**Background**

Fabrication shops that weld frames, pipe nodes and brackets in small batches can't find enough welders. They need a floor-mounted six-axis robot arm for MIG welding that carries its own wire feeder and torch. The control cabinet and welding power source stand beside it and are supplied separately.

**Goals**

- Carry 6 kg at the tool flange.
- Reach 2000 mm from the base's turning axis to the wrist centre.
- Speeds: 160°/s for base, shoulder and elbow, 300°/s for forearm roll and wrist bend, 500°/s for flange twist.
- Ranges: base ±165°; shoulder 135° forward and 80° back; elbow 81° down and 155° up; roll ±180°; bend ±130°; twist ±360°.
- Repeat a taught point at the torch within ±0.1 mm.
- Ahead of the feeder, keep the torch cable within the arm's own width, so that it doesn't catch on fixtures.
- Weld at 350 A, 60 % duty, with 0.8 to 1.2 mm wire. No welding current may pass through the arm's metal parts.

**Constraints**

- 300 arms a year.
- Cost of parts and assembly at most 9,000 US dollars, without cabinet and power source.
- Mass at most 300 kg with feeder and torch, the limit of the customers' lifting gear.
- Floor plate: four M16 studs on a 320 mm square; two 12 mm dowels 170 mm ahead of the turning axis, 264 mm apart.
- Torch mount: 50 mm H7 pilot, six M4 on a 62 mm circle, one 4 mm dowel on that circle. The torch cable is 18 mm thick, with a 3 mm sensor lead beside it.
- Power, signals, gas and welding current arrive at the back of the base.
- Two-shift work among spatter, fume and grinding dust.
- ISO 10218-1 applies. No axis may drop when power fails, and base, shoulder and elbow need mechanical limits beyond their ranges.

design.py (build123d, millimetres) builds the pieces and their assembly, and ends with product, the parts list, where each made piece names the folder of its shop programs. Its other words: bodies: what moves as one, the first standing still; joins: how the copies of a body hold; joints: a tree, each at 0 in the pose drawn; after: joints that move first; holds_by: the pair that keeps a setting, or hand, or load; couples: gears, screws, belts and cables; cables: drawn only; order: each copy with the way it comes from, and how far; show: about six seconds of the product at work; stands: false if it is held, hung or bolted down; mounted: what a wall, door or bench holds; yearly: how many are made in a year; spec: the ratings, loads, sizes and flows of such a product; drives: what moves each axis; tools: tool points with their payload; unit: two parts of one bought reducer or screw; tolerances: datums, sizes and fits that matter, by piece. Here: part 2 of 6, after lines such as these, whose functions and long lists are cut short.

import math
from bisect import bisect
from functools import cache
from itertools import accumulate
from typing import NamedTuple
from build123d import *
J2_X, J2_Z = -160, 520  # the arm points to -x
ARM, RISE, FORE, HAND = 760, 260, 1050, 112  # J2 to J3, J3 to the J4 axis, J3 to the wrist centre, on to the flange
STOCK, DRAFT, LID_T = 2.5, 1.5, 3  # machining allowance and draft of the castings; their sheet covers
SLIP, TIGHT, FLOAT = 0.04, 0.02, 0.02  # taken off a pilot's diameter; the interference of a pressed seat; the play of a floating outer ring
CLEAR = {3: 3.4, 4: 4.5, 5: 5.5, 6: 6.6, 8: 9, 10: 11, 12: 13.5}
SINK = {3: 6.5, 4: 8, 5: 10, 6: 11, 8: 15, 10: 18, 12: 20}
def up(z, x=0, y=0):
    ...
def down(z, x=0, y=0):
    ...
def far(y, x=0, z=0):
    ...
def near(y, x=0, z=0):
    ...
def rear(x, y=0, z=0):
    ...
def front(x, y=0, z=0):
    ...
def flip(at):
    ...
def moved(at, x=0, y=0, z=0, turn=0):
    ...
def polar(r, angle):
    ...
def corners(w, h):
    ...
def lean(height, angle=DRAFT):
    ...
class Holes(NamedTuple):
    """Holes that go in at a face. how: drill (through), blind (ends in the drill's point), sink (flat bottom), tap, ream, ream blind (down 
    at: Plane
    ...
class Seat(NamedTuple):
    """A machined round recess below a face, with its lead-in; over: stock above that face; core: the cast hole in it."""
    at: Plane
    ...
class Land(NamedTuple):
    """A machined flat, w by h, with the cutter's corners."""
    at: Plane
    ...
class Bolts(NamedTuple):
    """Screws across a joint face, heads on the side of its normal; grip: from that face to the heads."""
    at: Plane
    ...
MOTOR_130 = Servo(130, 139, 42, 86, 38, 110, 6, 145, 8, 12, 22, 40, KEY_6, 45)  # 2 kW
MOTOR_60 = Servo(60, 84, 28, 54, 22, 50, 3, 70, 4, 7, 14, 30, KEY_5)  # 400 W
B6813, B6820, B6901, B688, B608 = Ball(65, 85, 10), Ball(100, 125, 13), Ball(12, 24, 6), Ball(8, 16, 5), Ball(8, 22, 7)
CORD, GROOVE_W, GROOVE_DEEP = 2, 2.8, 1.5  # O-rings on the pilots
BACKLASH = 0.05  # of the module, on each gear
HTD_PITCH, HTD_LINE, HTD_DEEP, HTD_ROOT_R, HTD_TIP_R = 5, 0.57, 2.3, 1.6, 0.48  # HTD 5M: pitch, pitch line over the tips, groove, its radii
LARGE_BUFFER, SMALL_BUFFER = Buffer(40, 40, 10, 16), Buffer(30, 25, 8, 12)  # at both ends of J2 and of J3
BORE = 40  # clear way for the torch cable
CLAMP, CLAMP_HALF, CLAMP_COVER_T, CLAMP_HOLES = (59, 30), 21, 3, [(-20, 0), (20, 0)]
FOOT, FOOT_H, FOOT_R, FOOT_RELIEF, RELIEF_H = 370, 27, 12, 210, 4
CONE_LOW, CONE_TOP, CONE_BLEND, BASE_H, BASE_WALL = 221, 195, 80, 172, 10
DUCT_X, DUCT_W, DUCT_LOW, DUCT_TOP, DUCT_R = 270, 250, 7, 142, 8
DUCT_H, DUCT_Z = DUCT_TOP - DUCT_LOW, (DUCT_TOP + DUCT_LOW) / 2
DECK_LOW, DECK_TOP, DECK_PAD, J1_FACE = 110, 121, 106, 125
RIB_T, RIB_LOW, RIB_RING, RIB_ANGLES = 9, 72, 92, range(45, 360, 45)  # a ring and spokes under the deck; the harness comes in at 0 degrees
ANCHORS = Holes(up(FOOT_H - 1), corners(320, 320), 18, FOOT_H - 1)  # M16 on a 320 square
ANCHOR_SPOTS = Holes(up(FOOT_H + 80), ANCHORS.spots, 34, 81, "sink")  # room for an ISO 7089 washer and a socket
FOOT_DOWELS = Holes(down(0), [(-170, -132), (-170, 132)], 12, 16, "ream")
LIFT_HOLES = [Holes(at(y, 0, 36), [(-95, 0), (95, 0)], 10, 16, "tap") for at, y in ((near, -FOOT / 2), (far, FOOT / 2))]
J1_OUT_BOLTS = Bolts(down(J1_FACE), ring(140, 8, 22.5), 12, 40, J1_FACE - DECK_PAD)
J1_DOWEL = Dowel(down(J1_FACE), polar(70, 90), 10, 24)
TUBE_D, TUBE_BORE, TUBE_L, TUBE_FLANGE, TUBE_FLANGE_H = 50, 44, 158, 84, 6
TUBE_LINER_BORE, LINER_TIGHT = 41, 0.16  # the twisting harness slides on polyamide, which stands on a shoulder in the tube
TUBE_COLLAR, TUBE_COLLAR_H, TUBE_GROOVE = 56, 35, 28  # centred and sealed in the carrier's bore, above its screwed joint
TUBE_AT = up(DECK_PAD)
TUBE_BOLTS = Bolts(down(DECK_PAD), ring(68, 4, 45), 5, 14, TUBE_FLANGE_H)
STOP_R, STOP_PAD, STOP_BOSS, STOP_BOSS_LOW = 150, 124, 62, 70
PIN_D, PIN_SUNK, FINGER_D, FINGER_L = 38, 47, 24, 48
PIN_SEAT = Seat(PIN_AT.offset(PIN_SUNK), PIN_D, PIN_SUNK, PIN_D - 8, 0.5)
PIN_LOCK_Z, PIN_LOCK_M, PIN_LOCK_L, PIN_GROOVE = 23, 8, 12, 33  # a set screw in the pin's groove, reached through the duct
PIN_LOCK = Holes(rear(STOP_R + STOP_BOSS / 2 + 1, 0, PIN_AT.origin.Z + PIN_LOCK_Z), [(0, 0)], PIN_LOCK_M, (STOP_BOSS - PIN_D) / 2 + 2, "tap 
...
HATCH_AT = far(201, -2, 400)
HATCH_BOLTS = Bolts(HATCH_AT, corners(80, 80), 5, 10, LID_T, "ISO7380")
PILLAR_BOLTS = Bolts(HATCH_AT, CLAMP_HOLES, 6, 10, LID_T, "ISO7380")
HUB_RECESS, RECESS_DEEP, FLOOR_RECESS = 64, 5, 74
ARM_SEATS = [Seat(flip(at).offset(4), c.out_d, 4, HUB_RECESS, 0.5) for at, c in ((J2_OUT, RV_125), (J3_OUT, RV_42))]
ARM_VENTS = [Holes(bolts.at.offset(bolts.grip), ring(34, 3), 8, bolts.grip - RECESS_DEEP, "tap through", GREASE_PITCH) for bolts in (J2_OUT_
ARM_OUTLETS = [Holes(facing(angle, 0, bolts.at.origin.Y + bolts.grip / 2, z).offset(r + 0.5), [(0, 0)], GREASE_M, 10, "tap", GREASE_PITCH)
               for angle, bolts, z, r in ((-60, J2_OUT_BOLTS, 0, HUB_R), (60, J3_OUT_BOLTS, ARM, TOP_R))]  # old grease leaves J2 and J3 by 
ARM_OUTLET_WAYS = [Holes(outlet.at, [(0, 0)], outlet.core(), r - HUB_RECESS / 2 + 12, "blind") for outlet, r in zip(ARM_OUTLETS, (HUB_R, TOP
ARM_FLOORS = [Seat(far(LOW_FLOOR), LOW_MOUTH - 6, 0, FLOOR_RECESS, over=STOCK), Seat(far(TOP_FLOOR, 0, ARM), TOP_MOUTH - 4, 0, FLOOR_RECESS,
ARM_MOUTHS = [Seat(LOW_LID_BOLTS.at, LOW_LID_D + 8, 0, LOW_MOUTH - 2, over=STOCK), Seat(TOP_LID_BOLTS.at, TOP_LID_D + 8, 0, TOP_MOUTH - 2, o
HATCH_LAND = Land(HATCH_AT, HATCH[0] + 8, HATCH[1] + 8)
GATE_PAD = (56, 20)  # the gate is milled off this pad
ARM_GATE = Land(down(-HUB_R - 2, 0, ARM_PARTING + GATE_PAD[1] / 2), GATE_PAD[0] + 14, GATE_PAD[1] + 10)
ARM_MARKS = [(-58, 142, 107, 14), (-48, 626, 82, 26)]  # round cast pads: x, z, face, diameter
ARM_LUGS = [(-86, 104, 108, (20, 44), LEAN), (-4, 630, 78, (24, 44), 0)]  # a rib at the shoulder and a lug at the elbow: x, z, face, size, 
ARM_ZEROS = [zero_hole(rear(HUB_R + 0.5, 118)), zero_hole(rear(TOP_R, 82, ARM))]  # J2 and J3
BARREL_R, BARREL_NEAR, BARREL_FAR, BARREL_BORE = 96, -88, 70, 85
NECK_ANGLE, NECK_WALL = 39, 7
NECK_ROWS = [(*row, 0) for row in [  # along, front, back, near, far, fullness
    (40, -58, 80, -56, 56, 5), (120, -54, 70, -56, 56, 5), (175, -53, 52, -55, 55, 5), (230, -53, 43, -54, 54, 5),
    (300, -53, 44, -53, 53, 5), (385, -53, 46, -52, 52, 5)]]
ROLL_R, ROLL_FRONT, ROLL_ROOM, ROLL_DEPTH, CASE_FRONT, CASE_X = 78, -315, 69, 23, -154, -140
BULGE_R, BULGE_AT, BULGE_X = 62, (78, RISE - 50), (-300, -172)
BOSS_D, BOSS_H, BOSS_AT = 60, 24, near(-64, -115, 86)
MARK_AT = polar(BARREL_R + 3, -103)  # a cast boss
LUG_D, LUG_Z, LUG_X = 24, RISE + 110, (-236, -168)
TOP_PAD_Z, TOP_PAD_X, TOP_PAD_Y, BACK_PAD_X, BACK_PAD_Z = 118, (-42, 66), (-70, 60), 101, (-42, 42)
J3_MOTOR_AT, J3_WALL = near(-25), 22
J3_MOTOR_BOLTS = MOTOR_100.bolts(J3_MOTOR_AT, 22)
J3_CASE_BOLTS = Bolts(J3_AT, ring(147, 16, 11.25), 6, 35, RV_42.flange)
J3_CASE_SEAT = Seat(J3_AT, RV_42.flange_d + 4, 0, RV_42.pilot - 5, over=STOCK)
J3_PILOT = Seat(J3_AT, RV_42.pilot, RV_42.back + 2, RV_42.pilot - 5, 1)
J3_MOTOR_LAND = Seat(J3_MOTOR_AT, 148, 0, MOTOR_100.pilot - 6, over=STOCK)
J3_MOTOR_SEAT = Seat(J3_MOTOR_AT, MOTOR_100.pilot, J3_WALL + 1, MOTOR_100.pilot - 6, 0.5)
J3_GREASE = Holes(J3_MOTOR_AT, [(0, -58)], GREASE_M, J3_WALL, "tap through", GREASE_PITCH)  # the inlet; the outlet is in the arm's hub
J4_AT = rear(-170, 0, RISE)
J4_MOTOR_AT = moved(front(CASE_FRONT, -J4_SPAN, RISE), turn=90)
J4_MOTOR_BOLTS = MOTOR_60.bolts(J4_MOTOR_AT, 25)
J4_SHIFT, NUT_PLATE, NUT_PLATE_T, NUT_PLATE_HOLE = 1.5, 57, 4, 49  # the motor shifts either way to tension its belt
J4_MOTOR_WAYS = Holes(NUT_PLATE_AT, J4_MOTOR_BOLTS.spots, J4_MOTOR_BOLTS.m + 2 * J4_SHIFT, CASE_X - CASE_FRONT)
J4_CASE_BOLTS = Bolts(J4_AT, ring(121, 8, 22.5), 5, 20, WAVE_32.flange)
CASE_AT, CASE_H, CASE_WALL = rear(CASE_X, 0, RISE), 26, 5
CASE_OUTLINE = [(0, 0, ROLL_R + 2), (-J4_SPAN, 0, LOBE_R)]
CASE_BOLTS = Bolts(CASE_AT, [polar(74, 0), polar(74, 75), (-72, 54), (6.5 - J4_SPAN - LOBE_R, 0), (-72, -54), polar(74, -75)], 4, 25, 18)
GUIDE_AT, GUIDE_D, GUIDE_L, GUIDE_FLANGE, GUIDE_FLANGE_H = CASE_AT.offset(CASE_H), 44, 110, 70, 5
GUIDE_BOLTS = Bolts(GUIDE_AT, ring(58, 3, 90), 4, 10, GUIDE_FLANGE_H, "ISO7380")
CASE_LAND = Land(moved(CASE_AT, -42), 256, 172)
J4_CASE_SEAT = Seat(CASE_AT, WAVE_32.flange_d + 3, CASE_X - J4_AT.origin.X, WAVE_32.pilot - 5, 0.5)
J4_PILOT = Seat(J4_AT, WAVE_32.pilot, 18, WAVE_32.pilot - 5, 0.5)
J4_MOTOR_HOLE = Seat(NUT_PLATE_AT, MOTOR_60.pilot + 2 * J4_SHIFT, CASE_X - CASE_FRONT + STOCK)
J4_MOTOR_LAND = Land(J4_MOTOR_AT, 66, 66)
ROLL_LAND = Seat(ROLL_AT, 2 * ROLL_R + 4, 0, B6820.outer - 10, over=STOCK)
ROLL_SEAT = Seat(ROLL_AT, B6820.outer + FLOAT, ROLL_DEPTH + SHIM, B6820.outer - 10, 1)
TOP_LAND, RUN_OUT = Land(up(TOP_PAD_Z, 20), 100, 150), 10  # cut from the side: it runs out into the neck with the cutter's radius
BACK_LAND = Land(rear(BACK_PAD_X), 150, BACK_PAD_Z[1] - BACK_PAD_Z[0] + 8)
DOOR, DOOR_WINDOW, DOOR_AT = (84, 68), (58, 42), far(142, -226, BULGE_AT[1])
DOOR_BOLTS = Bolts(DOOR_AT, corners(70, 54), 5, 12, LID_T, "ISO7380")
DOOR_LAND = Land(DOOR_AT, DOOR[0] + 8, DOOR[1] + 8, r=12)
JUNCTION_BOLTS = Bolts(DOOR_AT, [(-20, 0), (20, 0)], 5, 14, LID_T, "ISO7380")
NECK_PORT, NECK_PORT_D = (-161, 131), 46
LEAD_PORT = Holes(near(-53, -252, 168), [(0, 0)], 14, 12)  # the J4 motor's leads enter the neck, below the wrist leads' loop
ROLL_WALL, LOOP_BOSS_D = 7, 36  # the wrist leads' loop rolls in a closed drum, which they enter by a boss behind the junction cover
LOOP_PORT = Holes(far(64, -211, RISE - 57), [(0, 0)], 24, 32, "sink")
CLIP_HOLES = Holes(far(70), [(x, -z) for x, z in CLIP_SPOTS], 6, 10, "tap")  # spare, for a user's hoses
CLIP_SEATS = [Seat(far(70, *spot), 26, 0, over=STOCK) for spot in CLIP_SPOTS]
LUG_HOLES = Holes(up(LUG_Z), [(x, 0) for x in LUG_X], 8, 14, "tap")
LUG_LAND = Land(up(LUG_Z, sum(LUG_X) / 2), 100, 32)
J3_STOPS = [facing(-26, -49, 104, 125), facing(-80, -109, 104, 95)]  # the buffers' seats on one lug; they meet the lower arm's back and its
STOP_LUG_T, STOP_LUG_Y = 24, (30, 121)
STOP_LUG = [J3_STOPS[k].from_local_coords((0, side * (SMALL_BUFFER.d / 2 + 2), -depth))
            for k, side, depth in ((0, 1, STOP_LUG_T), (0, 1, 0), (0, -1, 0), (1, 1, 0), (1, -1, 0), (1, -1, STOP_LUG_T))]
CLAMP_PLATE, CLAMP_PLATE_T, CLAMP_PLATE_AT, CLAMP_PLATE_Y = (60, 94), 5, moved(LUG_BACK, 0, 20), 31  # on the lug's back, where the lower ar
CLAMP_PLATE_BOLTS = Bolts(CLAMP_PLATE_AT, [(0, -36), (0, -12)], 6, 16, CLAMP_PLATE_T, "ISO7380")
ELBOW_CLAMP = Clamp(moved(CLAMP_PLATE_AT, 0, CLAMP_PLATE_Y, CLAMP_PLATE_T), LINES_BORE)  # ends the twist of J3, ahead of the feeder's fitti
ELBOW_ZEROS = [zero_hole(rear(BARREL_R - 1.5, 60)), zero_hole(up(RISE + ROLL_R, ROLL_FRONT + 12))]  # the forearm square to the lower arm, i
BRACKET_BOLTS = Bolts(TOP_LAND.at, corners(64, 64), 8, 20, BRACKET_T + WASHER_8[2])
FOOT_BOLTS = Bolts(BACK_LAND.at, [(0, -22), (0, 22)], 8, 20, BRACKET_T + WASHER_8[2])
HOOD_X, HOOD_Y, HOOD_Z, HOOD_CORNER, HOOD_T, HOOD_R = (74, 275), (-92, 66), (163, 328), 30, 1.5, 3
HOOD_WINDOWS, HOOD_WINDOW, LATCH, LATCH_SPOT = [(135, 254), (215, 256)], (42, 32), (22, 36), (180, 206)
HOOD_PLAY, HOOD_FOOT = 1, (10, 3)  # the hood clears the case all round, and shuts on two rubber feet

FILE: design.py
FEEDER_X = (HOOD_X[0] + HOOD_PLAY, HOOD_X[1] - HOOD_PLAY)
FOOT_SEATS = Holes(up(HOOD_Z[1] - HOOD_T - HOOD_PLAY, sum(HOOD_X) / 2, -48), [(-80, 0), (80, 0)], HOOD_FOOT[0] + 1, HOOD_FOOT[1] - HOOD_PLAY, "sink")
HINGE_Z, HINGE_L, HINGE_T, HINGE_LEAVES, HOOD_GAP = 280, 120, 2.5, (30, 15), 0.5  # the hood swings up on its far side: fixed leaf, moving leaf
HINGE_AT = rear(sum(HOOD_X) / 2, HOOD_Y[1] + HINGE_T, HINGE_Z)
HOOD_BACK_AT = far(HOOD_Y[1] - HOOD_T, sum(HOOD_X) / 2, (HOOD_Z[0] + HINGE_Z - HOOD_GAP) / 2)
HOOD_BACK = (HOOD_X[1] - HOOD_X[0] + 2 * HOOD_T, HINGE_Z - HOOD_GAP - HOOD_Z[0])
HOOD_BOLTS = Bolts(HOOD_BACK_AT, [(-75, 40), (75, 40)], 4, 10, HOOD_T, "ISO7380")
HINGE_BOLTS = Bolts(HOOD_BACK_AT, [(-45, -35), (45, -35)], 4, 12, HOOD_T + HINGE_T, "ISO7380")
LATCH_AT, LATCH_HOLE, LATCH_CAM = near(HOOD_Y[0], *LATCH_SPOT), (14, 30), (8, 28)  # a quarter turn frees the cam from its pocket in the case
FEED_MOTOR_AT, FEED_MOTOR_PILOT = rear(FEEDER_X[1], -46, 202), 40
FITTINGS = {name: (front(FEEDER_X[0], y, z), d, length) for name, y, z, d, length in (
    ("torch", -51, 250, 30, 20), ("sensor", -51, 206, 16, 20), ("current", 24, 246, 16, 20), ("control", 20, 200, 26, 14), ("gas", 48, 222, 10, 26),
    ("air", 48, 258, 10, 26), ("water", 48, 190, 10, 26), ("inch", 22, 279, 12, 12))}  # the air-blast and water nipples are spare; the button inches the wire
FITTINGS["wire"] = (rear(FEEDER_X[1], *tuple(FITTINGS["torch"][0].origin)[1:]), *FITTINGS["gas"][1:])  # for the conduit from the wire drum
FITTING_THREADS = [Holes(at, [(0, 0)], d - 2, 10, "sink") for at, d, _ in FITTINGS.values()]
OUTLET_CLAMP, OUTLET_SCREW, SOCKET_FLANGE = (12, 8, 26), 11, (34, 2.5, 27)  # the outlet's clamp lug: wide, thick, high, and its screw's head; the socket's square flange and its screws' square


# ================================================================ Features
def broken(profile):
    """A profile's corners; a third number at a corner is its chamfer."""
    points = []
    for before, corner, after in zip([profile[-1], *profile], profile, [*profile[1:], profile[0]]):
        if len(corner) == 2:
            points.append(corner)
            continue
        for other in (before, after):
            part = corner[2] / math.dist(corner[:2], other[:2])
            points.append((corner[0] + part * (other[0] - corner[0]), corner[1] + part * (other[1] - corner[1])))
    return points


def spin(profile, at=Plane.XY, mode=Mode.ADD, rounds=()):
    """Revolves (radius, height) corners about the plane's normal; rounds: (corner, radius)."""
    with BuildSketch() as half:
        Polygon(*broken(profile), align=None)
        for k, r in rounds:
            fillet(half.vertices().sort_by_distance((*profile[k][:2], 0))[0], r)
    revolve(Plane(at.origin, at.x_dir, -at.y_dir) * half.sketch, Axis(at.origin, at.z_dir), mode=mode)


def boss(at, d, h, taper=0.0, mode=Mode.ADD, edge=0):
    spin([(0, 0), (d / 2, 0), (d / 2 - lean(abs(h), taper), h), (0, h)], at, mode, [(2, edge)] if edge else ())


def prism(at, face, h, taper=0.0, mode=Mode.ADD):
    extrude(at * face, h, dir=at.z_dir, taper=taper, mode=mode)


def oblong(w, h, r=0):
    with BuildSketch() as outline:
        RectangleRounded(w, h, r) if r else Rectangle(w, h)
    return outline.sketch


def flatted(d, flat):
    with BuildSketch() as outline:
        Circle(d / 2)
        with Locations((flat + d / 2, 0)):
            Rectangle(d, d, mode=Mode.SUBTRACT)
    return outline.sketch


def figure(points, r=0):
    with BuildSketch() as outline:
        Polygon(*points, align=None)
        if r:
            fillet(outline.vertices(), r)
    return outline.sketch


def wrap(circles, grow=0.0):
    """The arcs (start, middle, end) of an outline drawn tight round circles (x, y, r), anticlockwise; r < 0 is a hollow."""
    turns = [math.atan2(b[1] - a[1], b[0] - a[0]) + math.acos((b[2] - a[2]) / math.dist(a[:2], b[:2])) for a, b in zip(circles, [*circles[1:], circles[0]])]
    arcs = []
    for (x, y, r), start, end in zip(circles, [turns[-1], *turns], turns):
        sweep = (end - start) % math.tau if r > 0 else -((start - end) % math.tau)
        arcs.append([(x - (r + grow) * math.cos(start + k * sweep), y - (r + grow) * math.sin(start + k * sweep)) for k in (0, 0.5, 1)])
    return arcs


def band(circles, grow=0.0):
    arcs = wrap(circles, grow)
    with BuildSketch() as outline:
        with BuildLine():
            for arc, following in zip(arcs, [*arcs[1:], arcs[0]]):
                ThreePointArc(*arc)
                Line(arc[2], following[0])
        make_face()
    return outline.sketch


def drill(*sets):
    for holes in sets:
        r, deep = holes.d / 2, -holes.depth
        profile = [(0, 0), (r, 0), (r, deep), (0, deep)]
        if holes.how in ("tap", "ream"):
            core = holes.core() / 2 if holes.how == "tap" else r - 0.1
            profile[3:] = [(core, deep), (core, -holes.drilled()), (0, -holes.drilled() - lean(core, 20))]
        if holes.how.endswith("blind"):
            profile[3] = (0, deep - lean(r, 31))
        with BuildPart() as tool:
            spin(profile)
        add([holes.at.location * Pos(x, y) * tool.part for x, y in holes.spots], mode=Mode.SUBTRACT)


def machine(*cuts):
    for cut in cuts:
        if isinstance(cut, Land):
            prism(cut.at, oblong(cut.w, cut.h, cut.r), cut.over + 3, mode=Mode.SUBTRACT)
            continue
        r, top = cut.d / 2, cut.over + 3 * (not cut.depth)
        mouth = [(r, -cut.lead), (r + cut.lead, 0)] if cut.lead else []
        spin([(0, -cut.depth), (r, -cut.depth), *mouth, *([(r + cut.lead, top)] if top or not mouth else []), (0, top)], cut.at, Mode.SUBTRACT)


def threads(*sets, male=False):
    return [{"male": male, "d": h.d, "pitch": h.pitch(), "from": tuple(h.at.from_local_coords((x, y, 0))), "to": tuple(h.at.from_local_coords((x, y, -h.depth)))}
            for h in sets for x, y in h.spots]


def tooth_half(teeth, radius, backlash):
    """Half the angle of an involute tooth of module 1 and 20 degrees, at a radius."""
    pressure = math.radians(20)
    here = math.acos(min(teeth / 2 * math.cos(pressure) / radius, 1))
    return (math.pi / 2 - backlash) / teeth + math.tan(pressure) - pressure - math.tan(here) + here


def hob(module, teeth, z, width):
    """Cuts involute tooth gaps; a tooth stays on +x."""
    root, tip, base = teeth / 2 - 1.25, teeth / 2 + 1.2, teeth / 2 * math.cos(math.radians(20))
    start = max(root, base)
    flank = lambda r, side: polar(module * r, side * (180 / teeth - math.degrees(tooth_half(teeth, r, BACKLASH))))
    with BuildSketch() as gap:
        with BuildLine():
            for side in (-1, 1):
                Spline(*[flank(start + (tip - start) * k / 4, side) for k in range(5)])
                if start > root:
                    Line(flank(root, side), flank(start, side))
            Line(flank(tip, -1), flank(tip, 1))
            RadiusArc(flank(root, -1), flank(root, 1), -module * root)
        make_face()
    cutter = Solid.extrude(gap.face(), (0, 0, width))
    with Locations((0, 0, z)), PolarLocations(0, teeth, 180 / teeth):
        add(cutter, mode=Mode.SUBTRACT)


def section(x, y0, y1, z0, z1, n, mid, slope):
    """The outline across X at x: y0 to y1 wide at height mid, z0 to z1 high; n: 2 an ellipse, 6 nearly square."""
    y, half, edges = (y0 + y1) / 2, (y1 - y0) / 2, []
    for high, power in zip((z1 - mid, z0 - mid), n):
        tilt = min(slope * abs(high), 0.6 * half)
        turns = [k * math.pi / 400 for k in range(401)]
        rise = [abs(math.sin(t)) ** (2 / power) if 0 < k < 400 else 0 for k, t in enumerate(turns)]
        fine = [Vector(x, y + (half - tilt * r) * math.copysign(abs(math.cos(t)) ** (2 / power), math.cos(t)), mid + high * r) for t, r in zip(turns, rise)]
        run = [0, *accumulate((b - a).length for a, b in zip(fine, fine[1:]))]
        spots = [(bisect(run, s := run[-1] * k / 12) - 1, s) for k in range(1, 12)]
        points = [fine[0], *(fine[i] + (fine[i + 1] - fine[i]) * ((s - run[i]) / (run[i + 1] - run[i])) for i, s in spots), fine[-1]]
        ways = [Vector(0, -tilt, way * high).normalized() * (run[-1] / 12) for way in (1, -1)]
        edges.append(Edge.make_spline(points, ways, parameters=list(range(13)), scale=False))
    return Wire(edges)


def even(rows):
    """Rows at even steps, on curves that pass through the given ones and never overshoot them."""
    flat = [(*r[:5], *(r[5] if isinstance(r[5], tuple) else (r[5], r[5])), r[6]) for r in rows]
    steps = [math.hypot(b[0] - a[0], max(abs(v - u) for u, v in zip(a[1:5], b[1:5]))) for a, b in zip(flat, flat[1:])]
    rates = [[(v - u) / h for u, v in zip(a, b)] for a, b, h in zip(flat, flat[1:], steps)]
    slopes = [rates[0], *([2 * p * q / (p + q) if p * q > 0 else 0 for p, q in zip(a, b)] for a, b in zip(rates, rates[1:])), rates[-1]]
    out, count = [], 16
    for i in range(count):
        s, k = i * sum(steps) / (count - 1), 0
        while k < len(steps) - 1 and s > steps[k]:
            s, k = s - steps[k], k + 1
        t, h = s / steps[k], steps[k]
        r = [(1 + 2 * t) * (1 - t) ** 2 * a + t * (1 - t) ** 2 * h * p + t * t * (3 - 2 * t) * b + t * t * (t - 1) * h * q for a, b, p, q in zip(flat[k], flat[k + 1], slopes[k], slopes[k + 1])]
        out.append((*r[:5], (r[5], r[6]), r[7]))
    return out


def body(rows, wall=0.0, barrel=0.0, draft=DRAFT, at=Plane.XY):
    """A smooth solid along X through rows (x, y0, y1, z0, z1, n, mid); with wall, the room inside it; barrel rounds the end about Y."""
    rows = [(*r[:6], r[6] if len(r) > 6 else (r[3] + r[4]) / 2) for r in rows]
    if wall:
        slope = lambda k, i: (rows[min(k + 1, len(rows) - 1)][i] - rows[max(k - 1, 0)][i]) / (rows[min(k + 1, len(rows) - 1)][0] - rows[max(k - 1, 0)][0])
        rows = [(r[0], *(r[i] + wall * math.hypot(1, slope(k, i)) * (1 if i % 2 else -1) for i in range(1, 5)), *r[5:]) for k, r in enumerate(rows)]
    if barrel:
        x, y0, y1, z0, z1, n, mid = rows.pop()
        rows += [(x - barrel * (1 - math.sqrt(1 - f * f)), y0, y1, mid + (z0 - mid) * f, mid + (z1 - mid) * f, n, mid) for f in (1, 0.97, 0.87, 0.7, 0.5, 0.3, 0.18, 0.08)]
    return Solid.make_loft([at * section(*r, lean(1, draft)) for r in even(rows)])


def block(x, y, z, mode=Mode.ADD):
    prism(up(z[0], sum(x) / 2, sum(y) / 2), oblong(x[1] - x[0], y[1] - y[0]), z[1] - z[0], mode=mode)


def cast(skin, *rooms):
    add(skin)
    for room in rooms:
        add(room, mode=Mode.SUBTRACT)


# ================================================================ Base
@cache
def base_skin():
    with BuildPart() as duct:
        prism(up(DUCT_LOW, (DUCT_X + 2 * STOCK + 80) / 2), oblong(DUCT_X + 2 * STOCK - 80, DUCT_W), DUCT_H, 1)
        fillet(duct.edges().filter_by(Axis.X).group_by(Axis.Z)[-1], DUCT_R)
    with BuildPart() as skin:
        spin([(0, FOOT_H), (CONE_LOW, FOOT_H), (CONE_TOP, BASE_H), (0, BASE_H)])
        prism(up(DUCT_LOW), oblong(FOOT, FOOT), BASE_H, 1, Mode.INTERSECT)
        fillet(skin.edges().filter_by(lambda edge: edge.bounding_box().size.Z > 1), CONE_BLEND)
        fillet(skin.faces().sort_by(Axis.Z)[-1].edges(), 3)
        prism(up(DUCT_LOW), oblong(FOOT, FOOT, FOOT_R), FOOT_H - DUCT_LOW, 1)
        fillet(skin.edges().filter_by_position(Axis.Z, FOOT_H - 0.1, FOOT_H + 0.1).filter_by(GeomType.CIRCLE).filter_by(lambda edge: edge.radius > CONE_TOP), 6)
        prism(down(DUCT_LOW), oblong(FOOT, FOOT, FOOT_R), DUCT_LOW + STOCK, 3)
        for w, h in ((FOOT_RELIEF, 2 * FOOT), (2 * FOOT, FOOT_RELIEF)):
            prism(up(-RELIEF_H), oblong(w, h), 2 * RELIEF_H, 10, Mode.SUBTRACT)
        add(duct.part)
    return skin.part


@cache
def base_room():
    """Under the deck, where the harness comes in."""
    inner = FOOT - 2 * BASE_WALL - 2
    w, h, c = DUCT_W / 2 - BASE_WALL - 1, DUCT_H / 2 - BASE_WALL, 20
    with BuildPart() as room:
        spin([(0, -30), (170, -30), (170, 18), (CONE_LOW - BASE_WALL - 3, 28), (CONE_TOP, DECK_LOW), (RIB_RING + RIB_T + 0.5, DECK_LOW), (RIB_RING + RIB_T - 0.5, RIB_LOW),
              (RIB_RING + 0.5, RIB_LOW), (RIB_RING - 0.5, DECK_PAD - STOCK), (0, DECK_PAD - STOCK)], rounds=[(3, 5), (4, 8), (5, 3), (6, 3), (7, 3)])
        prism(up(-30), oblong(inner + 1, inner + 1), BASE_H, 1, Mode.INTERSECT)
        for angle in RIB_ANGLES:
            prism(moved(moved(down(DECK_LOW + 1), turn=angle), RIB_RING + 64), oblong(120, RIB_T + 1), DECK_LOW - RIB_LOW - 1, 1, Mode.SUBTRACT)
        boss(far(RIB_RING + 2, 0, J1_OUTLET.at.origin.Z), 22, 90, mode=Mode.SUBTRACT)
        for x, y in ANCHORS.spots:
            boss(up(16, x, y), ANCHOR_SPOTS.d + 18, 80, mode=Mode.SUBTRACT)
        for holes in LIFT_HOLES:
            for x, y in holes.spots:
                boss(moved(flip(holes.at), x, y), 30, 25, 6, Mode.SUBTRACT)
        prism(rear(CONE_TOP - 2, 0, DUCT_Z), figure([(w, c - h), (w, h - c), (w - c, h), (c - w, h), (-w, h - c), (-w, c - h), (c - w, -h), (w - c, -h)], 6), 130)
        prism(rear(130, 0, DUCT_Z - 10), oblong(2 * w - 6, 2 * h - 26, 24), 80)
        boss(down(DECK_LOW + 1, STOP_R), STOP_BOSS + 2, DECK_LOW + 1 - STOP_BOSS_LOW, 1, Mode.SUBTRACT)
        pad = DECK_LOW + 1 - GRIP.at.origin.Z
        prism(GRIP.at.offset(-pad), oblong(CLAMP[0] + 7, CLAMP[1] + 4, 6), pad + STOCK, 1, Mode.SUBTRACT)
        boss(up(DECK_LOW - 20), TUBE_SEAT.core, 70)
    return room.part


@cache
def base_well():
    """Over the deck, where the J1 reducer stands."""
    inner = FOOT - 2 * BASE_WALL - 8
    with BuildPart() as well:
        floor, r, top = J1_SEAT.at.origin.Z, J1_SEAL_SEAT.core / 2, J1_SEAL_SEAT.at.origin.Z
        spin([(0, floor), (r - 0.3, floor), (r + 0.2, top), (r + 11, top), (r + 12, DECK_TOP), (CONE_TOP - 13, DECK_TOP), (CONE_TOP - 10, BASE_H + 8), (0, BASE_H + 8)], rounds=[(4, 3), (5, 5)])
        prism(down(BASE_H + 9), oblong(inner + 4, inner + 4), 70, DRAFT, Mode.INTERSECT)
        prism(up(DECK_TOP - 2, STOP_R + 2), oblong(78, STOP_BOSS, 6), STOP_PAD + STOCK - DECK_TOP + 2, 3, Mode.SUBTRACT)
        boss(flip(PIN_SEAT.at.offset(2 * STOCK)), PIN_SEAT.core + 3, PIN_SUNK + STOCK, 2)
    return well.part


@cache
def make_base():
    with BuildPart() as base:
        cast(base_skin(), base_room(), base_well())
        machine(FOOT_LAND, DUCT_LAND, J1_SEAT, J1_UNDER, GRIP_LAND, TUBE_SEAT, STOP_SEAT, PIN_SEAT, J1_SEAL_SEAT)
        drill(ANCHORS, ANCHOR_SPOTS, FOOT_DOWELS, *LIFT_HOLES, J1_OUT_BOLTS.clear(), J1_DOWEL.above(J1_OUT_BOLTS.grip), TUBE_BOLTS.tapped(), GRIP.bolts().tapped(), PIN_LOCK, BOX_BOLTS.tapped(), BASE_DRAINS)
        drill(J1_OUTLET, *OUTLET_WAYS, BASE_ZERO)
    return base.part


@cache
def box_skin():
    with BuildPart() as skin:
        prism(up(-STOCK), oblong(DUCT_W + 1, DUCT_H + 1, DUCT_R), BOX_L + 2 * STOCK, 1)
        prism(up(-STOCK, 0, BATTERY_AT.origin.Z - DUCT_Z + STOCK - 5), oblong(BATTERY_LID[1] + 6, 11, 2), BOX_L + 2 * STOCK, 1)
    return skin.part


@cache
def box_room():
    w, h = DUCT_W / 2 - BOX_WALL - 1, DUCT_H / 2 - BOX_WALL - 1
    x, y = (v - 9 for v in BOX_BOLTS.spots[2])
    quarter = [(w, y), (x, y), (x, h)]
    half = quarter + [(-u, v) for u, v in quarter[::-1]]
    with BuildPart() as room:
        prism(down(BOX_L - BOX_BACK), figure(half + [(-u, -v) for u, v in half], 6), BOX_L + STOCK + 1 - BOX_BACK, -1)
        fillet(room.faces().sort_by(Axis.Z)[-1].edges(), 3)
        prism(up(BOX_L - BOX_BACK - 1), oblong(BOX_WINDOW[0] + 1, BOX_WINDOW[1] + 1, 12), 30, 3)
    return room.part


BOX_LANDS = [Land(at, DUCT_W + 10, DUCT_H + 10) for at in (down(0), up(BOX_L))]
BATTERY_LAND = Land(Plane(BOX_AT.location.inverse() * BATTERY_AT.location), BOX_L + 20, BATTERY_LID[1] + 10)
BATTERY_WAY = Land(BATTERY_LAND.at.offset(-9), *BATTERY_WINDOW, 9, 6)


@cache
def make_connector_box():
    with BuildPart() as box:
        cast(box_skin(), box_room())
        machine(*BOX_LANDS, BATTERY_LAND, BATTERY_WAY)
        bolts = BOX_BOLTS.on(BOX_AT)
        drill(bolts.clear(), bolts.sunk(BOX_L - bolts.grip), PLATE_BOLTS.on(BOX_AT).tapped(BOX_BACK), BATTERY_BOLTS.on(BOX_AT).tapped(9))
    return box.part


PLATE_TAPS = [bolts.tapped(PLATE_T).on(PLATE_AT) for bolts in (HAN_BOLTS, EARTH_BOLT)]
STANDOFF_HOLES = Holes(up(PLATE_T), corners(*BOARD_HOLES), STANDOFF_D, PLATE_T, "ream through")


@cache
def connector_plate_flat():
    with BuildSketch() as flat:
        RectangleRounded(*PLATE, 6)
        with Locations(*[(x, 0) for x in HAN_X]):
            RectangleRounded(*HAN_CUT[::-1], 2, mode=Mode.SUBTRACT)
        with Locations(*PLATE_BOLTS.spots):
            Circle(CLEAR[PLATE_BOLTS.m] / 2, mode=Mode.SUBTRACT)
        with Locations(GAS_SPOT):
            Circle(GAS_THREAD / 2 + 0.25, mode=Mode.SUBTRACT)
        with Locations(WELD_SPOT):
            add(flatted(SHELL_SPIGOT + 0.4, SHELL_FLAT + 0.2), mode=Mode.SUBTRACT)
    return flat.sketch


@cache
def make_connector_plate():
    with BuildPart() as plate:
        extrude(connector_plate_flat(), PLATE_T)
        drill(*PLATE_TAPS)
    return plate.part


@cache
def make_battery_cover():
    with BuildPart() as cover:
        extrude(lid_flat(BATTERY_LID, BATTERY_BOLTS), PLATE_T)
        drill(STANDOFF_HOLES)
    return cover.part


@cache
def make_battery_board():
    with BuildPart() as board:
        prism(Plane.XY, oblong(*BOARD), BOARD_T)
        drill(Holes(up(BOARD_T), BOARD_BOLTS.spots, 3.2, BOARD_T), Holes(up(BOARD_T), CELL_HOLES, 2.65, BOARD_T))
    return board.part


TUBE_PROFILE = [(TUBE_LINER_BORE / 2, -TUBE_FLANGE_H, 1.5), (TUBE_FLANGE / 2, -TUBE_FLANGE_H, 0.5), (TUBE_FLANGE / 2, 0, 0.5), ((TUBE_COLLAR - SLIP) / 2, 0),
                ((TUBE_COLLAR - SLIP) / 2, TUBE_COLLAR_H, 1), ((TUBE_D - SLIP) / 2, TUBE_COLLAR_H), ((TUBE_D - SLIP) / 2, TUBE_L, 1), (TUBE_BORE / 2, TUBE_L, 0.5), (TUBE_BORE / 2, 0), (TUBE_LINER_BORE / 2, 0)]


def groove(d, z):
    spin([(d / 2 - GROOVE_DEEP, z - GROOVE_W / 2), (d / 2 + 1, z - GROOVE_W / 2), (d / 2 + 1, z + GROOVE_W / 2), (d / 2 - GROOVE_DEEP, z + GROOVE_W / 2)], mode=Mode.SUBTRACT)

@cache
def make_cable_tube():
    with BuildPart() as tube:
        spin(TUBE_PROFILE)
        groove(TUBE_COLLAR, TUBE_GROOVE)
        drill(TUBE_BOLTS.on(TUBE_AT).clear())
    return tube.part


# ================================================================ Turret
def skirt(inset):
    with BuildPart() as cone:
        for at in (up(SKIRT_Z), up(J2_Z, *SKIRT_SHIFT)):
            with BuildSketch(at):
                Circle(WALL_R - 5 - inset)
        loft(ruled=True)
        block((-400, -120 + inset), (-300, HOUSING_FAR + inset), (0, 700), Mode.INTERSECT)
    return cone.part


def side_flat(inset):
    y, z = FLAT_Y + inset, FLAT_Z - 0.7 * inset
    prism(rear(-300), figure([(y, 600), (-300, 600), (-300, z - 60), (y, z)], FLAT_BLEND - inset), 600, mode=Mode.SUBTRACT)


@cache
def turret_skin():
    wall_top = WALL_R - lean(RIM_Z - BRIM_TOP, 1)
    with BuildPart() as inside:
        spin([(0, FLOOR_TOP), (WALL_R - WALL - 2, FLOOR_TOP), (wall_top - WALL + 2, RIM_Z + 200), (0, RIM_Z + 200)], rounds=[(1, 6)])
        add(skirt(WALL + 2))
        side_flat(WALL)
    with BuildSketch() as lip:
        with BuildLine():
            Spline(*SKIRT_LIP, tangents=[(-0.4, -1), (-1, 0)])
            Polyline(SKIRT_LIP[-1], (-300, RIM_Z), (-300, 700), (SKIRT_LIP[0][0], 700), SKIRT_LIP[0])
        make_face()
    with BuildPart() as skin:
        spin([(0, TURRET_Z), (BRIM_R, TURRET_Z), (BRIM_R - 0.5, BRIM_TOP), (WALL_R, BRIM_TOP), (wall_top, RIM_Z), (0, RIM_Z)], rounds=[(2, 3), (3, 10)])
        add(skirt(0))
        fillet(skin.edges().sort_by_distance((-WALL_R, 0, SKIRT_Z + 10))[0], SKIRT_BLEND)
        side_flat(0)
        fillet(skin.edges().filter_by(lambda edge: edge.geom_type in (GeomType.BSPLINE, GeomType.ELLIPSE) and edge.center().Y < FLAT_Y + 1), FLAT_EDGE)
        prism(up(LEDGE_Z, LEDGE_X + 40, FLAT_Y + 60), oblong(80, 120, 10), RIM_Z - LEDGE_Z)
        add(inside.part, mode=Mode.SUBTRACT)
        prism(rear(-400), lip.sketch, 800, mode=Mode.SUBTRACT)
        block((RIM_STEP_X, BACK_SLOPE[0]), (FLAT_Y, FLAT_Y + WALL), (RIM_Z, RIM_Z + RIM_STEP_H))
        prism(near(300), figure([(BACK_SLOPE[0] - 10, RIM_Z + 15), (BACK_SLOPE[1], BACK_Z), (300, BACK_Z), (300, RIM_Z + 15)]), 600, mode=Mode.SUBTRACT)
        block((-300, 300), (HOUSING_FAR, 300), (BACK_Z, 700), Mode.SUBTRACT)
        prism(PAD_AT.offset(PAD_AT.origin.Y - FLAT_Y - 2), oblong(PAD[0] + 2, PAD[1] + 2, PAD_R), FLAT_Y - PAD_AT.origin.Y + 2 + STOCK, 3)
        # Gear housing, with the seat of the J1 motor
        spin([(0, FLOOR_TOP - 2), (142, FLOOR_TOP - 2), (132, GEAR_STEP), (104, GEAR_STEP), (102, J1_GREASE.at.origin.Z), (40, J1_GREASE.at.origin.Z), (39, J1_MOTOR_Z + STOCK), (0, J1_MOTOR_Z + STOCK)], rounds=[(3, 6), (4, 8)])
        tall = J1_MOTOR_Z + STOCK - FLOOR_TOP + 1
        boss(up(FLOOR_TOP - 1, *J1_MOTOR_XY), 128, tall, DRAFT)
        for x, y in J1_MOTOR_BOLTS.spots:
            boss(moved(J1_MOTOR_AT, x, y, STOCK - tall), 30, tall, DRAFT)
        # Shoulder: housing, its wall and rib
        depth, pad = HOUSING_FAR - HOUSING_NEAR, J2_MOTOR_AT.origin.Y - STOCK - HOUSING_NEAR
        spin([(0, pad), (MOTOR_PAD_R - 2, pad), (MOTOR_PAD_R, 0), (HUB_R, 0), (HUB_R, depth, 1), (0, depth)], far(HOUSING_NEAR, J2_X, J2_Z), rounds=[(3, HUB_EDGE)])
        back = J2_X + HUB_R - 2
        prism(near(WEB_Y), figure([(back, FLOOR_TOP - 2), (back, J2_Z - 25), (-270, J2_Z - 25), (-184, SKIRT_Z + 15), (-184, FLOOR_TOP - 2)]), WEB_T)
        block((back - 14, back), (HOUSING_NEAR + 1, CHEEK_Y - 1), (FLOOR_TOP - 2, J2_Z - 25))
        prism(near(CHEEK_Y), figure([(back, FLOOR_TOP - 2), (back, J2_Z - 25), (-261, J2_Z - 25), (-161, SKIRT_Z + 15), (-161, FLOOR_TOP - 2)]), CHEEK_T)
        boss(near(CHEEK_Y + 2, PORT_X, PORT_Z), PORT_D, CHEEK_Y - WEB_Y + WEB_T + 4, mode=Mode.SUBTRACT)
        boss(near(CHEEK_Y + 2, *CHEEK_DRAIN[:2]), CHEEK_DRAIN[2], CHEEK_T + 4, mode=Mode.SUBTRACT)
        # Post and lug of the J2 buffers; boss of the J1 dog and pad of the stop's window
        post, lug = J2_STOPS
        boss(up(FLOOR_TOP - 2, post.origin.X, post.origin.Y), LARGE_BUFFER.d + 2, post.origin.Z - FLOOR_TOP + 14)
        boss(post, LARGE_BUFFER.d + 20, 24, mode=Mode.SUBTRACT)
        prism(up(FLOOR_TOP - 2, post.origin.X, WALL_R - WALL - 7), oblong(LARGE_BUFFER.d + 10, 18), BACK_Z - FLOOR_TOP)
        prism(moved(flip(lug), -7), oblong(LARGE_BUFFER.d + 16, LARGE_BUFFER.d + 2, 6), 36)
        prism(up(FLOOR_TOP - 2, -STOP_R - 4), oblong(STOP_BOSS + 10, STOP_BOSS + 2, 28), DOG_BOSS_TOP - FLOOR_TOP + 2, 1)
        prism(moved(STOP_LID_AT, 5, 0, FLOOR_TOP - 2 - GEAR_STEP), oblong(STOP_LID[0] + 18, STOP_LID[1] + 8, STOP_LID_R), GEAR_STEP - FLOOR_TOP + 2, 2)
        # Pad and posts of the harness clamps
        prism(flip(PORT_CLAMP.at), oblong(CLAMP[0] + 4, 2 * (PORT_CLAMP.at.origin.Y - CHEEK_Y + 2)), 22)
        prism(lug, oblong(2 * (lug.origin.Y - CHEEK_Y), LARGE_BUFFER.d + 4), 15, mode=Mode.SUBTRACT)
        for x, y in CLAMP_HOLES:
            boss(flip(moved(LEAD_CLAMP.at, x, y)), LEAD_POST_D, LEAD_CLAMP.at.origin.Z - GEAR_STEP + 2, -1)
    return skin.part


@cache
def turret_gear_room():
    with BuildPart() as room:
        r = J1_PILOT.core / 2
        spin([(0, TURRET_Z - 25), (r, TURRET_Z - 25), (r, 197), (91, 202), (90, GEAR_ROOF), (30, GEAR_ROOF), (30, J1_MOTOR_Z + 20), (0, J1_MOTOR_Z + 20)], rounds=[(4, 5)])
        boss(down(J1_MOTOR_Z + 20, *J1_MOTOR_XY), J1_MOTOR_SEAT.core, J1_MOTOR_Z - GEAR_Z + 28, edge=5)
    return room.part


@cache
def turret_shoulder_room():
    with BuildPart() as room:
        r, wide, floor = J2_PILOT.core / 2, J2_CASE_SEAT.d / 2, J2_MOTOR_AT.origin.Y + J2_WALL - J2_AT.origin.Y
        spin([(0, -90), (J2_MOTOR_SEAT.core / 2, -90), (J2_MOTOR_SEAT.core / 2, floor), (r, floor), (r, STOCK), (wide + 1, STOCK), (wide + 2, 50), (0, 50)], J2_AT, rounds=[(3, 3)])
    return room.part


@cache
def turret_window():
    with BuildPart() as window:
        prism(flip(STOP_LID_AT.offset(6)), oblong(*STOP_WINDOW, 16), GEAR_STEP - TURRET_Z + 16, 1)
    return window.part


@cache
def make_turret():
    with BuildPart() as turret:
        cast(turret_skin(), turret_gear_room(), turret_shoulder_room(), turret_window())
        machine(J1_CASE_SEAT, J1_PILOT, WHEEL_SEAT, J1_MOTOR_LAND, J1_MOTOR_SEAT, SEAL_LAND, SEAL_SEAT, DOG_SEAT)
        machine(J2_CASE_SEAT, J2_PILOT, J2_MOTOR_LAND, J2_MOTOR_SEAT, PAD_LAND, TURRET_GATE)
        drill(J1_CASE_BOLTS.tapped(), J1_MOTOR_BOLTS.tapped(), J1_GREASE, J2_CASE_BOLTS.tapped(), J2_MOTOR_BOLTS.tapped(), J2_GREASE, PAD_HOLES, DOG_BOLT.tapped(), TURRET_DRAINS, TIE_HOLES)
        drill(*map(LARGE_BUFFER.tapped, J2_STOPS), BRIM_ZERO, TURRET_ZERO, STOP_LID_BOLTS.tapped(), PORT_CLAMP.bolts().tapped(), LEAD_CLAMP.bolts().tapped())
    return turret.part


WHEEL_TIP, WHEEL_HUB_Z = GEAR_M * (WHEEL_TEETH / 2 + 1), GEAR_ROOF - GEAR_Z
WHEEL_PROFILE = [(WHEEL_BORE / 2, WHEEL_PILOT_H), (WHEEL_PILOT / 2, WHEEL_PILOT_H), (WHEEL_PILOT / 2, 0, 0.5), (WHEEL_TIP, 0), (WHEEL_TIP, WHEEL_W), (36, WHEEL_W), (36, WHEEL_HUB_Z),
                 ((B6813.bore + TIGHT / 2) / 2, WHEEL_HUB_Z), ((B6813.bore + TIGHT / 2) / 2, WHEEL_HUB_Z + B6813.width - 0.5, 0.5), (WHEEL_BORE / 2, WHEEL_HUB_Z + B6813.width - 0.5, 0.5)]
PINION_TIP = GEAR_M * (PINION_TEETH / 2 + 1)
PINION_PROFILE = [(MOTOR_130.shaft / 2, 0, 0.5), (PINION_TIP, 0), (PINION_TIP, PINION_W), (19, PINION_W), (19, PINION_L, 1), (MOTOR_130.shaft / 2, PINION_L, 0.5)]
WASHER_PROFILE = [(CLEAR[6] / 2, 0), (WASHER_D / 2, 0), (WASHER_D / 2, WASHER_T, 0.5), (CLEAR[6] / 2, WASHER_T)]


def keyway_depth(s):
    return s.crest() + 0.3


def keyway(s, z):
    block((0, keyway_depth(s)), (-s.key[0] / 2, s.key[0] / 2), z, Mode.SUBTRACT)


def shaft_key(s, low, high):
    prism(rear(0, 0, (low + high) / 2), oblong(s.key[0] - 0.02, high - low, s.key[0] / 2 - 0.1), s.crest())


@cache
def make_centre_gear():
    with BuildPart() as gear:
        spin(WHEEL_PROFILE)
        hob(GEAR_M, WHEEL_TEETH, 0, WHEEL_W)
        bolts = WHEEL_BOLTS.on(WHEEL_AT)
        drill(bolts.clear(), bolts.sunk(WHEEL_W - bolts.grip))
    return gear.part


@cache
def make_j1_pinion():
    with BuildPart() as pinion:
        spin(PINION_PROFILE)
        hob(GEAR_M, PINION_TEETH, 0, PINION_W)
        keyway(MOTOR_130, (0, PINION_L))
    return pinion.part


def turned(profile, *holes):
    with BuildPart() as piece:
        spin(profile)
        drill(*holes)
    return piece.part


@cache
def make_pinion_washer():
    return turned(WASHER_PROFILE)


DOG_PROFILE = [(CLEAR[DOG_BOLT.m] / 2, 0), ((DOG_D - SLIP) / 2, 0, 0.5), ((DOG_D - SLIP) / 2, DOG_L, 1), (SINK[DOG_BOLT.m] / 2, DOG_L, 0.5), (SINK[DOG_BOLT.m] / 2, DOG_BOLT.grip), (CLEAR[DOG_BOLT.m] / 2, DOG_BOLT.grip)]


@cache
def make_stop_dog():
    return turned(DOG_PROFILE)


PIN_L, PIN_GROOVE_Z = PIN_SUNK + FINGER_L, (PIN_LOCK_Z - (PIN_LOCK_M + 1) / 2, PIN_LOCK_Z + (PIN_LOCK_M + 1) / 2)
PIN_PROFILE = [(0, 0), ((PIN_D - SLIP) / 2, 0, 1), ((PIN_D - SLIP) / 2, PIN_SUNK, 0.5), (FINGER_D / 2, PIN_SUNK, 2), (FINGER_D / 2, PIN_L, 1), (0, PIN_L)]


def screw_groove(d, outside, low, high):
    spin([(d / 2, low), (outside, low), (outside, high), (d / 2, high)], mode=Mode.SUBTRACT)


@cache
def make_stop_pin():
    with BuildPart() as stop:
        spin(PIN_PROFILE)
        screw_groove(PIN_GROOVE, PIN_D, *PIN_GROOVE_Z)
    return stop.part


@cache
def make_stop_cover():
    return flat_piece(lid_flat(STOP_LID, STOP_LID_BOLTS, r=STOP_LID_R), LID_T)


# ================================================================ Lower arm
ALONG_ARM = Plane((0, 0, 0), (0, 0, 1), (0, 1, 0))
HUBS = [(0, HUB_R, LOW_NEAR, LOW_FAR, LOW_LID_D, LOW_FLOOR, LOW_MOUTH), (ARM, TOP_R, TOP_NEAR, TOP_FAR, TOP_LID_D, TOP_FLOOR, TOP_MOUTH)]


@cache
def arm_skin():
    with BuildPart() as skin:
        add(body(ARM_ROWS, at=ALONG_ARM))
        for z, r, y0, y1, lid, _, _ in HUBS:
            spin([(0, y0), (r + 0.5 - lean(ARM_PARTING - y0, 1), y0), (r + 0.5, ARM_PARTING), (r + 0.5 - lean(y1 - ARM_PARTING, 1), y1 - 2), (lid / 2 + 3, y1 - 2),
                  (lid / 2 + 2, y1 + STOCK), (0, y1 + STOCK)], far(0, 0, z), rounds=[(1, 2), (3, HUB_EDGE)])
        prism(HATCH_AT.offset(-30), oblong(HATCH[0] + 4, HATCH[1] + 4, 16), 30 + STOCK, 3)
        prism(far(ARM_PARTING, 0, 2 - HUB_R), oblong(GATE_PAD[0], 8 + 2 * STOCK, 2), GATE_PAD[1], 2)
        for x, z, y, d in ARM_MARKS:
            boss(near(y + 18, x, z), d + 4, 18, 6, edge=2)
        for x, z, y, (w, h), turn in ARM_LUGS:
            prism(moved(near(y + 22, x, z), turn=turn), oblong(w + 3, h + 3, 5), 22, 4)
        spin([(0, LOW_NEAR - 5), (J2_CASE_SEAT.d / 2 + 3, LOW_NEAR - 5), (J2_CASE_SEAT.d / 2 + 2, J2_OUT.origin.Y - 4), (0, J2_OUT.origin.Y - 4)], far(0), Mode.SUBTRACT, [(2, 4)])
        for at in (J2_OUT, J3_OUT):
            boss(at.offset(-6), HUB_RECESS + 2, 6 + RECESS_DEEP, 5, Mode.SUBTRACT, 3)
    return skin.part


@cache
def arm_room():
    with BuildPart() as room:
        add(body([(max(r[0], 60) if r[0] < 100 else min(r[0], ARM - 45), *r[1:]) for r in ARM_ROWS[1:]], ARM_WALL, at=ALONG_ARM))
        for z, r, y0, y1, _, floor, mouth in HUBS:
            boss(far(y0 - 10, 0, z), 2 * r - 4, floor - y0 + 10 + STOCK, mode=Mode.SUBTRACT)
            spin([(0, floor), (FLOOR_RECESS / 2, floor), (FLOOR_RECESS / 2 + 3, floor + STOCK), (r - 9, floor + STOCK), (r - 9, y1 - 11), (mouth / 2, y1 - 11), (mouth / 2, y1 + 30), (0, y1 + 30)],
                 far(0, 0, z), rounds=[(3, 4), (4, 6)])
        prism(HATCH_AT.offset(-32), oblong(*HATCH_WINDOW, 14), 62)
    return room.part


@cache
def make_lower_arm():
    with BuildPart() as arm:
        cast(arm_skin(), arm_room())
        machine(*ARM_SEATS, *ARM_FLOORS, *ARM_MOUTHS, HATCH_LAND, ARM_GATE)
        drill(J2_OUT_BOLTS.clear(), J3_OUT_BOLTS.clear(), J2_DOWEL.above(J2_OUT_BOLTS.grip), J3_DOWEL.above(J3_OUT_BOLTS.grip))
        drill(LOW_LID_BOLTS.tapped(11), TOP_LID_BOLTS.tapped(11), HATCH_BOLTS.tapped(), *ARM_VENTS, *ARM_OUTLETS, *ARM_OUTLET_WAYS, *ARM_ZEROS)
    return arm.part


def lid_flat(size, *bolts, hole=0, r=12):
    with BuildSketch() as flat:
        RectangleRounded(*size, r) if isinstance(size, tuple) else Circle(size / 2)
        for pattern in bolts:
            with Locations(*pattern.spots):
                Circle(CLEAR[pattern.m] / 2, mode=Mode.SUBTRACT)
        if hole:
            Circle(hole / 2, mode=Mode.SUBTRACT)
    return flat.sketch


def flat_piece(flat, thickness):
    with BuildPart() as piece:
        extrude(flat, thickness)
    return piece.part


@cache
def make_shoulder_cover():
    return flat_piece(lid_flat(LOW_LID_D, LOW_LID_BOLTS, hole=GROMMET_HOLE), LID_T)


@cache
def make_elbow_cover():
    return flat_piece(lid_flat(TOP_LID_D, TOP_LID_BOLTS, hole=GROMMET_HOLE), LID_T)


@cache
def make_arm_hatch():
    return flat_piece(lid_flat(HATCH, HATCH_BOLTS, PILLAR_BOLTS), LID_T)


@cache
def make_junction_cover():
    return flat_piece(lid_flat(DOOR, DOOR_BOLTS, JUNCTION_BOLTS), LID_T)


# ================================================================ Elbow
ALONG_NECK = Plane((0, 0, 0), (-polar(1, NECK_ANGLE)[0], 0, polar(1, NECK_ANGLE)[1]), (0, 1, 0))
ROLL_AXIS = rear(0, 0, RISE)


def both_ways(face, near_y, far_y):
    """A pad drawn on the x-z plane, with draft from the parting at y = 0."""
    for y in (near_y, far_y):
        extrude(near(0) * face, abs(y), dir=(0, math.copysign(1, y), 0), taper=1)


@cache
def elbow_skin():
    with BuildPart() as neck:
        add(body(NECK_ROWS, at=ALONG_NECK))
        block((ROLL_FRONT + 4, 200), (-100, 100), (-100, RISE), Mode.INTERSECT)
    with BuildPart() as skin:
        spin([(0, BARREL_NEAR), (BARREL_R - 4, BARREL_NEAR), (BARREL_R, 0), (BARREL_R - 2, BARREL_FAR), (0, BARREL_FAR)], far(0), rounds=[(1, 2), (3, 2)])
        add(neck.part)
        spin([(0, ROLL_FRONT - STOCK), (ROLL_R - 3, ROLL_FRONT - STOCK), (ROLL_R, ROLL_FRONT + 3), (ROLL_R, CASE_FRONT + 2), (0, CASE_FRONT + 2)], ROLL_AXIS)
        prism(ROLL_AXIS.offset(CASE_FRONT), band(CASE_OUTLINE), CASE_X - CASE_FRONT + STOCK)
        prism(J4_MOTOR_AT, oblong(MOTOR_60.frame + 2, MOTOR_60.frame + 2, 7), STOCK)
        spin([(0, BULGE_X[0]), (BULGE_R, BULGE_X[0]), (BULGE_R, BULGE_X[1]), (0, BULGE_X[1])], rear(0, *BULGE_AT), rounds=[(1, 14), (2, 10)])
        prism(DOOR_AT.offset(-24), oblong(DOOR[0] + 3, DOOR[1] + 3, 14), 24 + STOCK, 2)
        boss(BOSS_AT.offset(-BOSS_H), BOSS_D + 3, BOSS_H, 4, edge=3)
        for x in LUG_X:
            boss(up(RISE + ROLL_R - 8, x), LUG_D + 6, LUG_Z + STOCK - RISE - ROLL_R + 8, 5, edge=2)
        both_ways(figure([(TOP_PAD_X[0], 64), (TOP_PAD_X[1], 64), (TOP_PAD_X[1], TOP_PAD_Z + STOCK + 1), (TOP_PAD_X[0], TOP_PAD_Z + STOCK + 1)], 5), *TOP_PAD_Y)
        both_ways(figure([(70, BACK_PAD_Z[0]), (BACK_PAD_X + STOCK + 1, BACK_PAD_Z[0]), (BACK_PAD_X + STOCK + 1, BACK_PAD_Z[1]), (70, BACK_PAD_Z[1])], 5), -52, 30)
        for seat in CLIP_SEATS:
            boss(seat.at.offset(-70), 24, 70 + STOCK, 1.5)
        boss(near(BARREL_FAR - 3, *MARK_AT), 24, 22, 4, edge=4)
        prism(near(STOP_LUG_Y[1]), figure([(p.X, p.Z) for p in STOP_LUG]), STOP_LUG_Y[1] - STOP_LUG_Y[0])
    return skin.part


ROLL_SHOULDER = ROLL_FRONT + ROLL_SEAT.depth + 6


@cache
def elbow_room():
    """Barrel, neck and junction box."""
    seat, floor = J3_AT.origin.Y + STOCK, J3_MOTOR_AT.origin.Y - STOCK
    r, hole, wide = J3_PILOT.core / 2, J3_MOTOR_SEAT.core / 2, J3_CASE_SEAT.d / 2 + 0.5
    inner = J3_MOTOR_AT.origin.Y + J3_WALL
    with BuildPart() as port:  # the wrist leads' port is cored through to the drum, then drilled
        boss(flip(LOOP_PORT.at.offset(1)), LOOP_PORT.d - 2 * STOCK, LOOP_PORT.depth + 1 - STOCK, DRAFT)
        add(elbow_drum(), mode=Mode.SUBTRACT)
    with BuildPart() as room:
        add(body([(70, *NECK_ROWS[0][1:]), *NECK_ROWS[1:]], NECK_WALL, at=ALONG_NECK))
        block((ROLL_SHOULDER + 3, 200), (-100, 100), (-100, RISE - ROLL_ROOM - 1), Mode.INTERSECT)
        boss(far(floor - 1), 2 * BARREL_R - 3, 100, mode=Mode.SUBTRACT)
        spin([(0, BARREL_NEAR - 30), (BARREL_BORE, BARREL_NEAR - 30), (BARREL_BORE - 2, floor + STOCK + 1), (J3_MOTOR_LAND.d / 2 - 1, floor + STOCK + 1), (J3_MOTOR_LAND.d / 2 - 3, floor), (hole, floor),
              (hole, inner), (r, inner), (r, seat), (wide, seat), (wide + 1.5, BARREL_FAR + 30), (0, BARREL_FAR + 30)], far(0), rounds=[(2, 4), (7, 3)])
        spin([(0, BULGE_X[0] + 7), (BULGE_R - 7, BULGE_X[0] + 7), (BULGE_R - 7, BULGE_X[1] - 7), (0, BULGE_X[1] - 7)], rear(0, *BULGE_AT), rounds=[(1, 8), (2, 4)])
        prism(DOOR_AT.offset(-40), oblong(*DOOR_WINDOW, 8), 70)
        boss(ROLL_AXIS.offset(ROLL_FRONT), 2 * (ROLL_ROOM + ROLL_WALL), CASE_X - ROLL_FRONT, mode=Mode.SUBTRACT)
        boss(flip(LOOP_PORT.at), LOOP_BOSS_D, LOOP_PORT.at.origin.Y, mode=Mode.SUBTRACT)
        add(port.part)
        boss(BOSS_AT.offset(-BOSS_H), BOSS_D - 2 * NECK_WALL + 2, BOSS_H - NECK_WALL, 4, edge=3)  # the round boss is hollow
        boss(far(30, *NECK_PORT), NECK_PORT_D, 60)
    return room.part


@cache
def elbow_drum():
    """The J4 reducer's seats and the room of the wrist leads' loop."""
    flange, pilot, back = J4_AT.origin.X + STOCK, J4_PILOT.core / 2, J4_AT.origin.X - J4_PILOT.depth
    with BuildPart() as drum:
        spin([(0, ROLL_FRONT - 35), (ROLL_SEAT.core / 2, ROLL_FRONT - 35), (ROLL_SEAT.core / 2, ROLL_SHOULDER), (ROLL_ROOM, ROLL_SHOULDER), (ROLL_ROOM, back), (pilot, back),
              (pilot, flange), (J4_CASE_SEAT.d / 2 - STOCK, flange), (J4_CASE_SEAT.d / 2 - STOCK, CASE_X + 30), (0, CASE_X + 30)], ROLL_AXIS, rounds=[(3, 4), (4, 4)])
    return drum.part

@cache
def make_elbow_housing():
    with BuildPart() as elbow:
        cast(elbow_skin(), elbow_room(), elbow_drum())
        machine(J3_CASE_SEAT, J3_PILOT, J3_MOTOR_LAND, J3_MOTOR_SEAT, CASE_LAND, J4_CASE_SEAT, J4_PILOT, J4_MOTOR_HOLE, J4_MOTOR_LAND, ROLL_LAND, ROLL_SEAT)
        machine(BACK_LAND, DOOR_LAND, LUG_LAND, *CLIP_SEATS)
        prism(far(-TOP_LAND.h / 2, TOP_LAND.at.origin.X, TOP_PAD_Z + 2 * RUN_OUT), oblong(TOP_LAND.w + 2 * RUN_OUT, 4 * RUN_OUT, RUN_OUT), TOP_LAND.h, mode=Mode.SUBTRACT)
        drill(J3_CASE_BOLTS.tapped(), J3_MOTOR_BOLTS.tapped(), J3_GREASE, J4_CASE_BOLTS.tapped(), J4_MOTOR_WAYS, CASE_BOLTS.tapped())
        drill(BRACKET_BOLTS.tapped(), FOOT_BOLTS.tapped(), DOOR_BOLTS.tapped(), LUG_HOLES, CLIP_HOLES, LEAD_PORT, *map(SMALL_BUFFER.tapped, J3_STOPS), *ELBOW_ZEROS)
        drill(LOOP_PORT, CLAMP_PLATE_BOLTS.tapped())
    return elbow.part


CLAMP_PLATE_TAPS = ELBOW_CLAMP.bolts().tapped(CLAMP_PLATE_T).on(CLAMP_PLATE_AT)


@cache
def clamp_plate_flat():
    return lid_flat(CLAMP_PLATE, CLAMP_PLATE_BOLTS, r=6)


@cache
def make_clamp_plate():
    with BuildPart() as plate:
        extrude(clamp_plate_flat(), CLAMP_PLATE_T)
        drill(CLAMP_PLATE_TAPS)
    return plate.part


def pan(outline, h, wall, taper, spots, boss_d):
    """A cast cover, open at z = 0, with a boss for each screw: its outside and its hollow."""
    with BuildPart() as hollow:
        prism(up(-STOCK - 1), band(outline, lean(STOCK + 1, taper) - wall), h + STOCK + 1 - wall, taper)
        fillet(hollow.faces().sort_by(Axis.Z)[-1].edges(), 3)
        for x, y in spots:
            boss(down(h, x, y), boss_d + 3, h + STOCK + 2, 3, Mode.SUBTRACT)
    with BuildPart() as cover:
        prism(up(-STOCK), band(outline, lean(STOCK, taper)), h + STOCK, taper)
        fillet(cover.faces().sort_by(Axis.Z)[-1].edges(), 6)
    return cover.part, hollow.part


BELT_COVER_LAND = Land(down(0, -42), 256, 172)
GUIDE_SEAT = Seat(up(CASE_H), GUIDE_D, CASE_WALL + 1, lead=0.5)


@cache
def belt_cover_cast():
    return pan(CASE_OUTLINE, CASE_H, CASE_WALL, 2, CASE_BOLTS.spots, 10)


@cache
def make_belt_cover():
    with BuildPart() as cover:
        cast(*belt_cover_cast())
        machine(BELT_COVER_LAND, GUIDE_SEAT)
        bolts = CASE_BOLTS.on(CASE_AT)
        drill(bolts.clear(), bolts.sunk(CASE_H - bolts.grip), GUIDE_BOLTS.on(CASE_AT).tapped(CASE_WALL))
    return cover.part


GUIDE_PROFILE = [(BORE / 2, -GUIDE_L, 0.5), ((GUIDE_D - 0.1) / 2, -GUIDE_L, 0.5), ((GUIDE_D - 0.1) / 2, 0), (GUIDE_FLANGE / 2, 0), (GUIDE_FLANGE / 2, GUIDE_FLANGE_H, 1), (BORE / 2, GUIDE_FLANGE_H, 3)]


@cache
def make_guide_tube():
    return turned(GUIDE_PROFILE, GUIDE_BOLTS.on(GUIDE_AT).clear())


NUT_PLATE_TAPS = Holes(up(NUT_PLATE_T), J4_MOTOR_BOLTS.spots, J4_MOTOR_BOLTS.m, NUT_PLATE_T, "tap through")


@cache
def nut_plate_flat():
    with BuildSketch() as flat:
        RectangleRounded(NUT_PLATE, NUT_PLATE, 4)
        Circle(NUT_PLATE_HOLE / 2, mode=Mode.SUBTRACT)
    return flat.sketch


@cache
def make_nut_plate():
    with BuildPart() as plate:
        extrude(nut_plate_flat(), NUT_PLATE_T)
        drill(NUT_PLATE_TAPS)
    return plate.part


def pulley_r(teeth):
    """The tip radius of an HTD 5M pulley."""
    return round(teeth * HTD_PITCH / math.tau - HTD_LINE, 2)
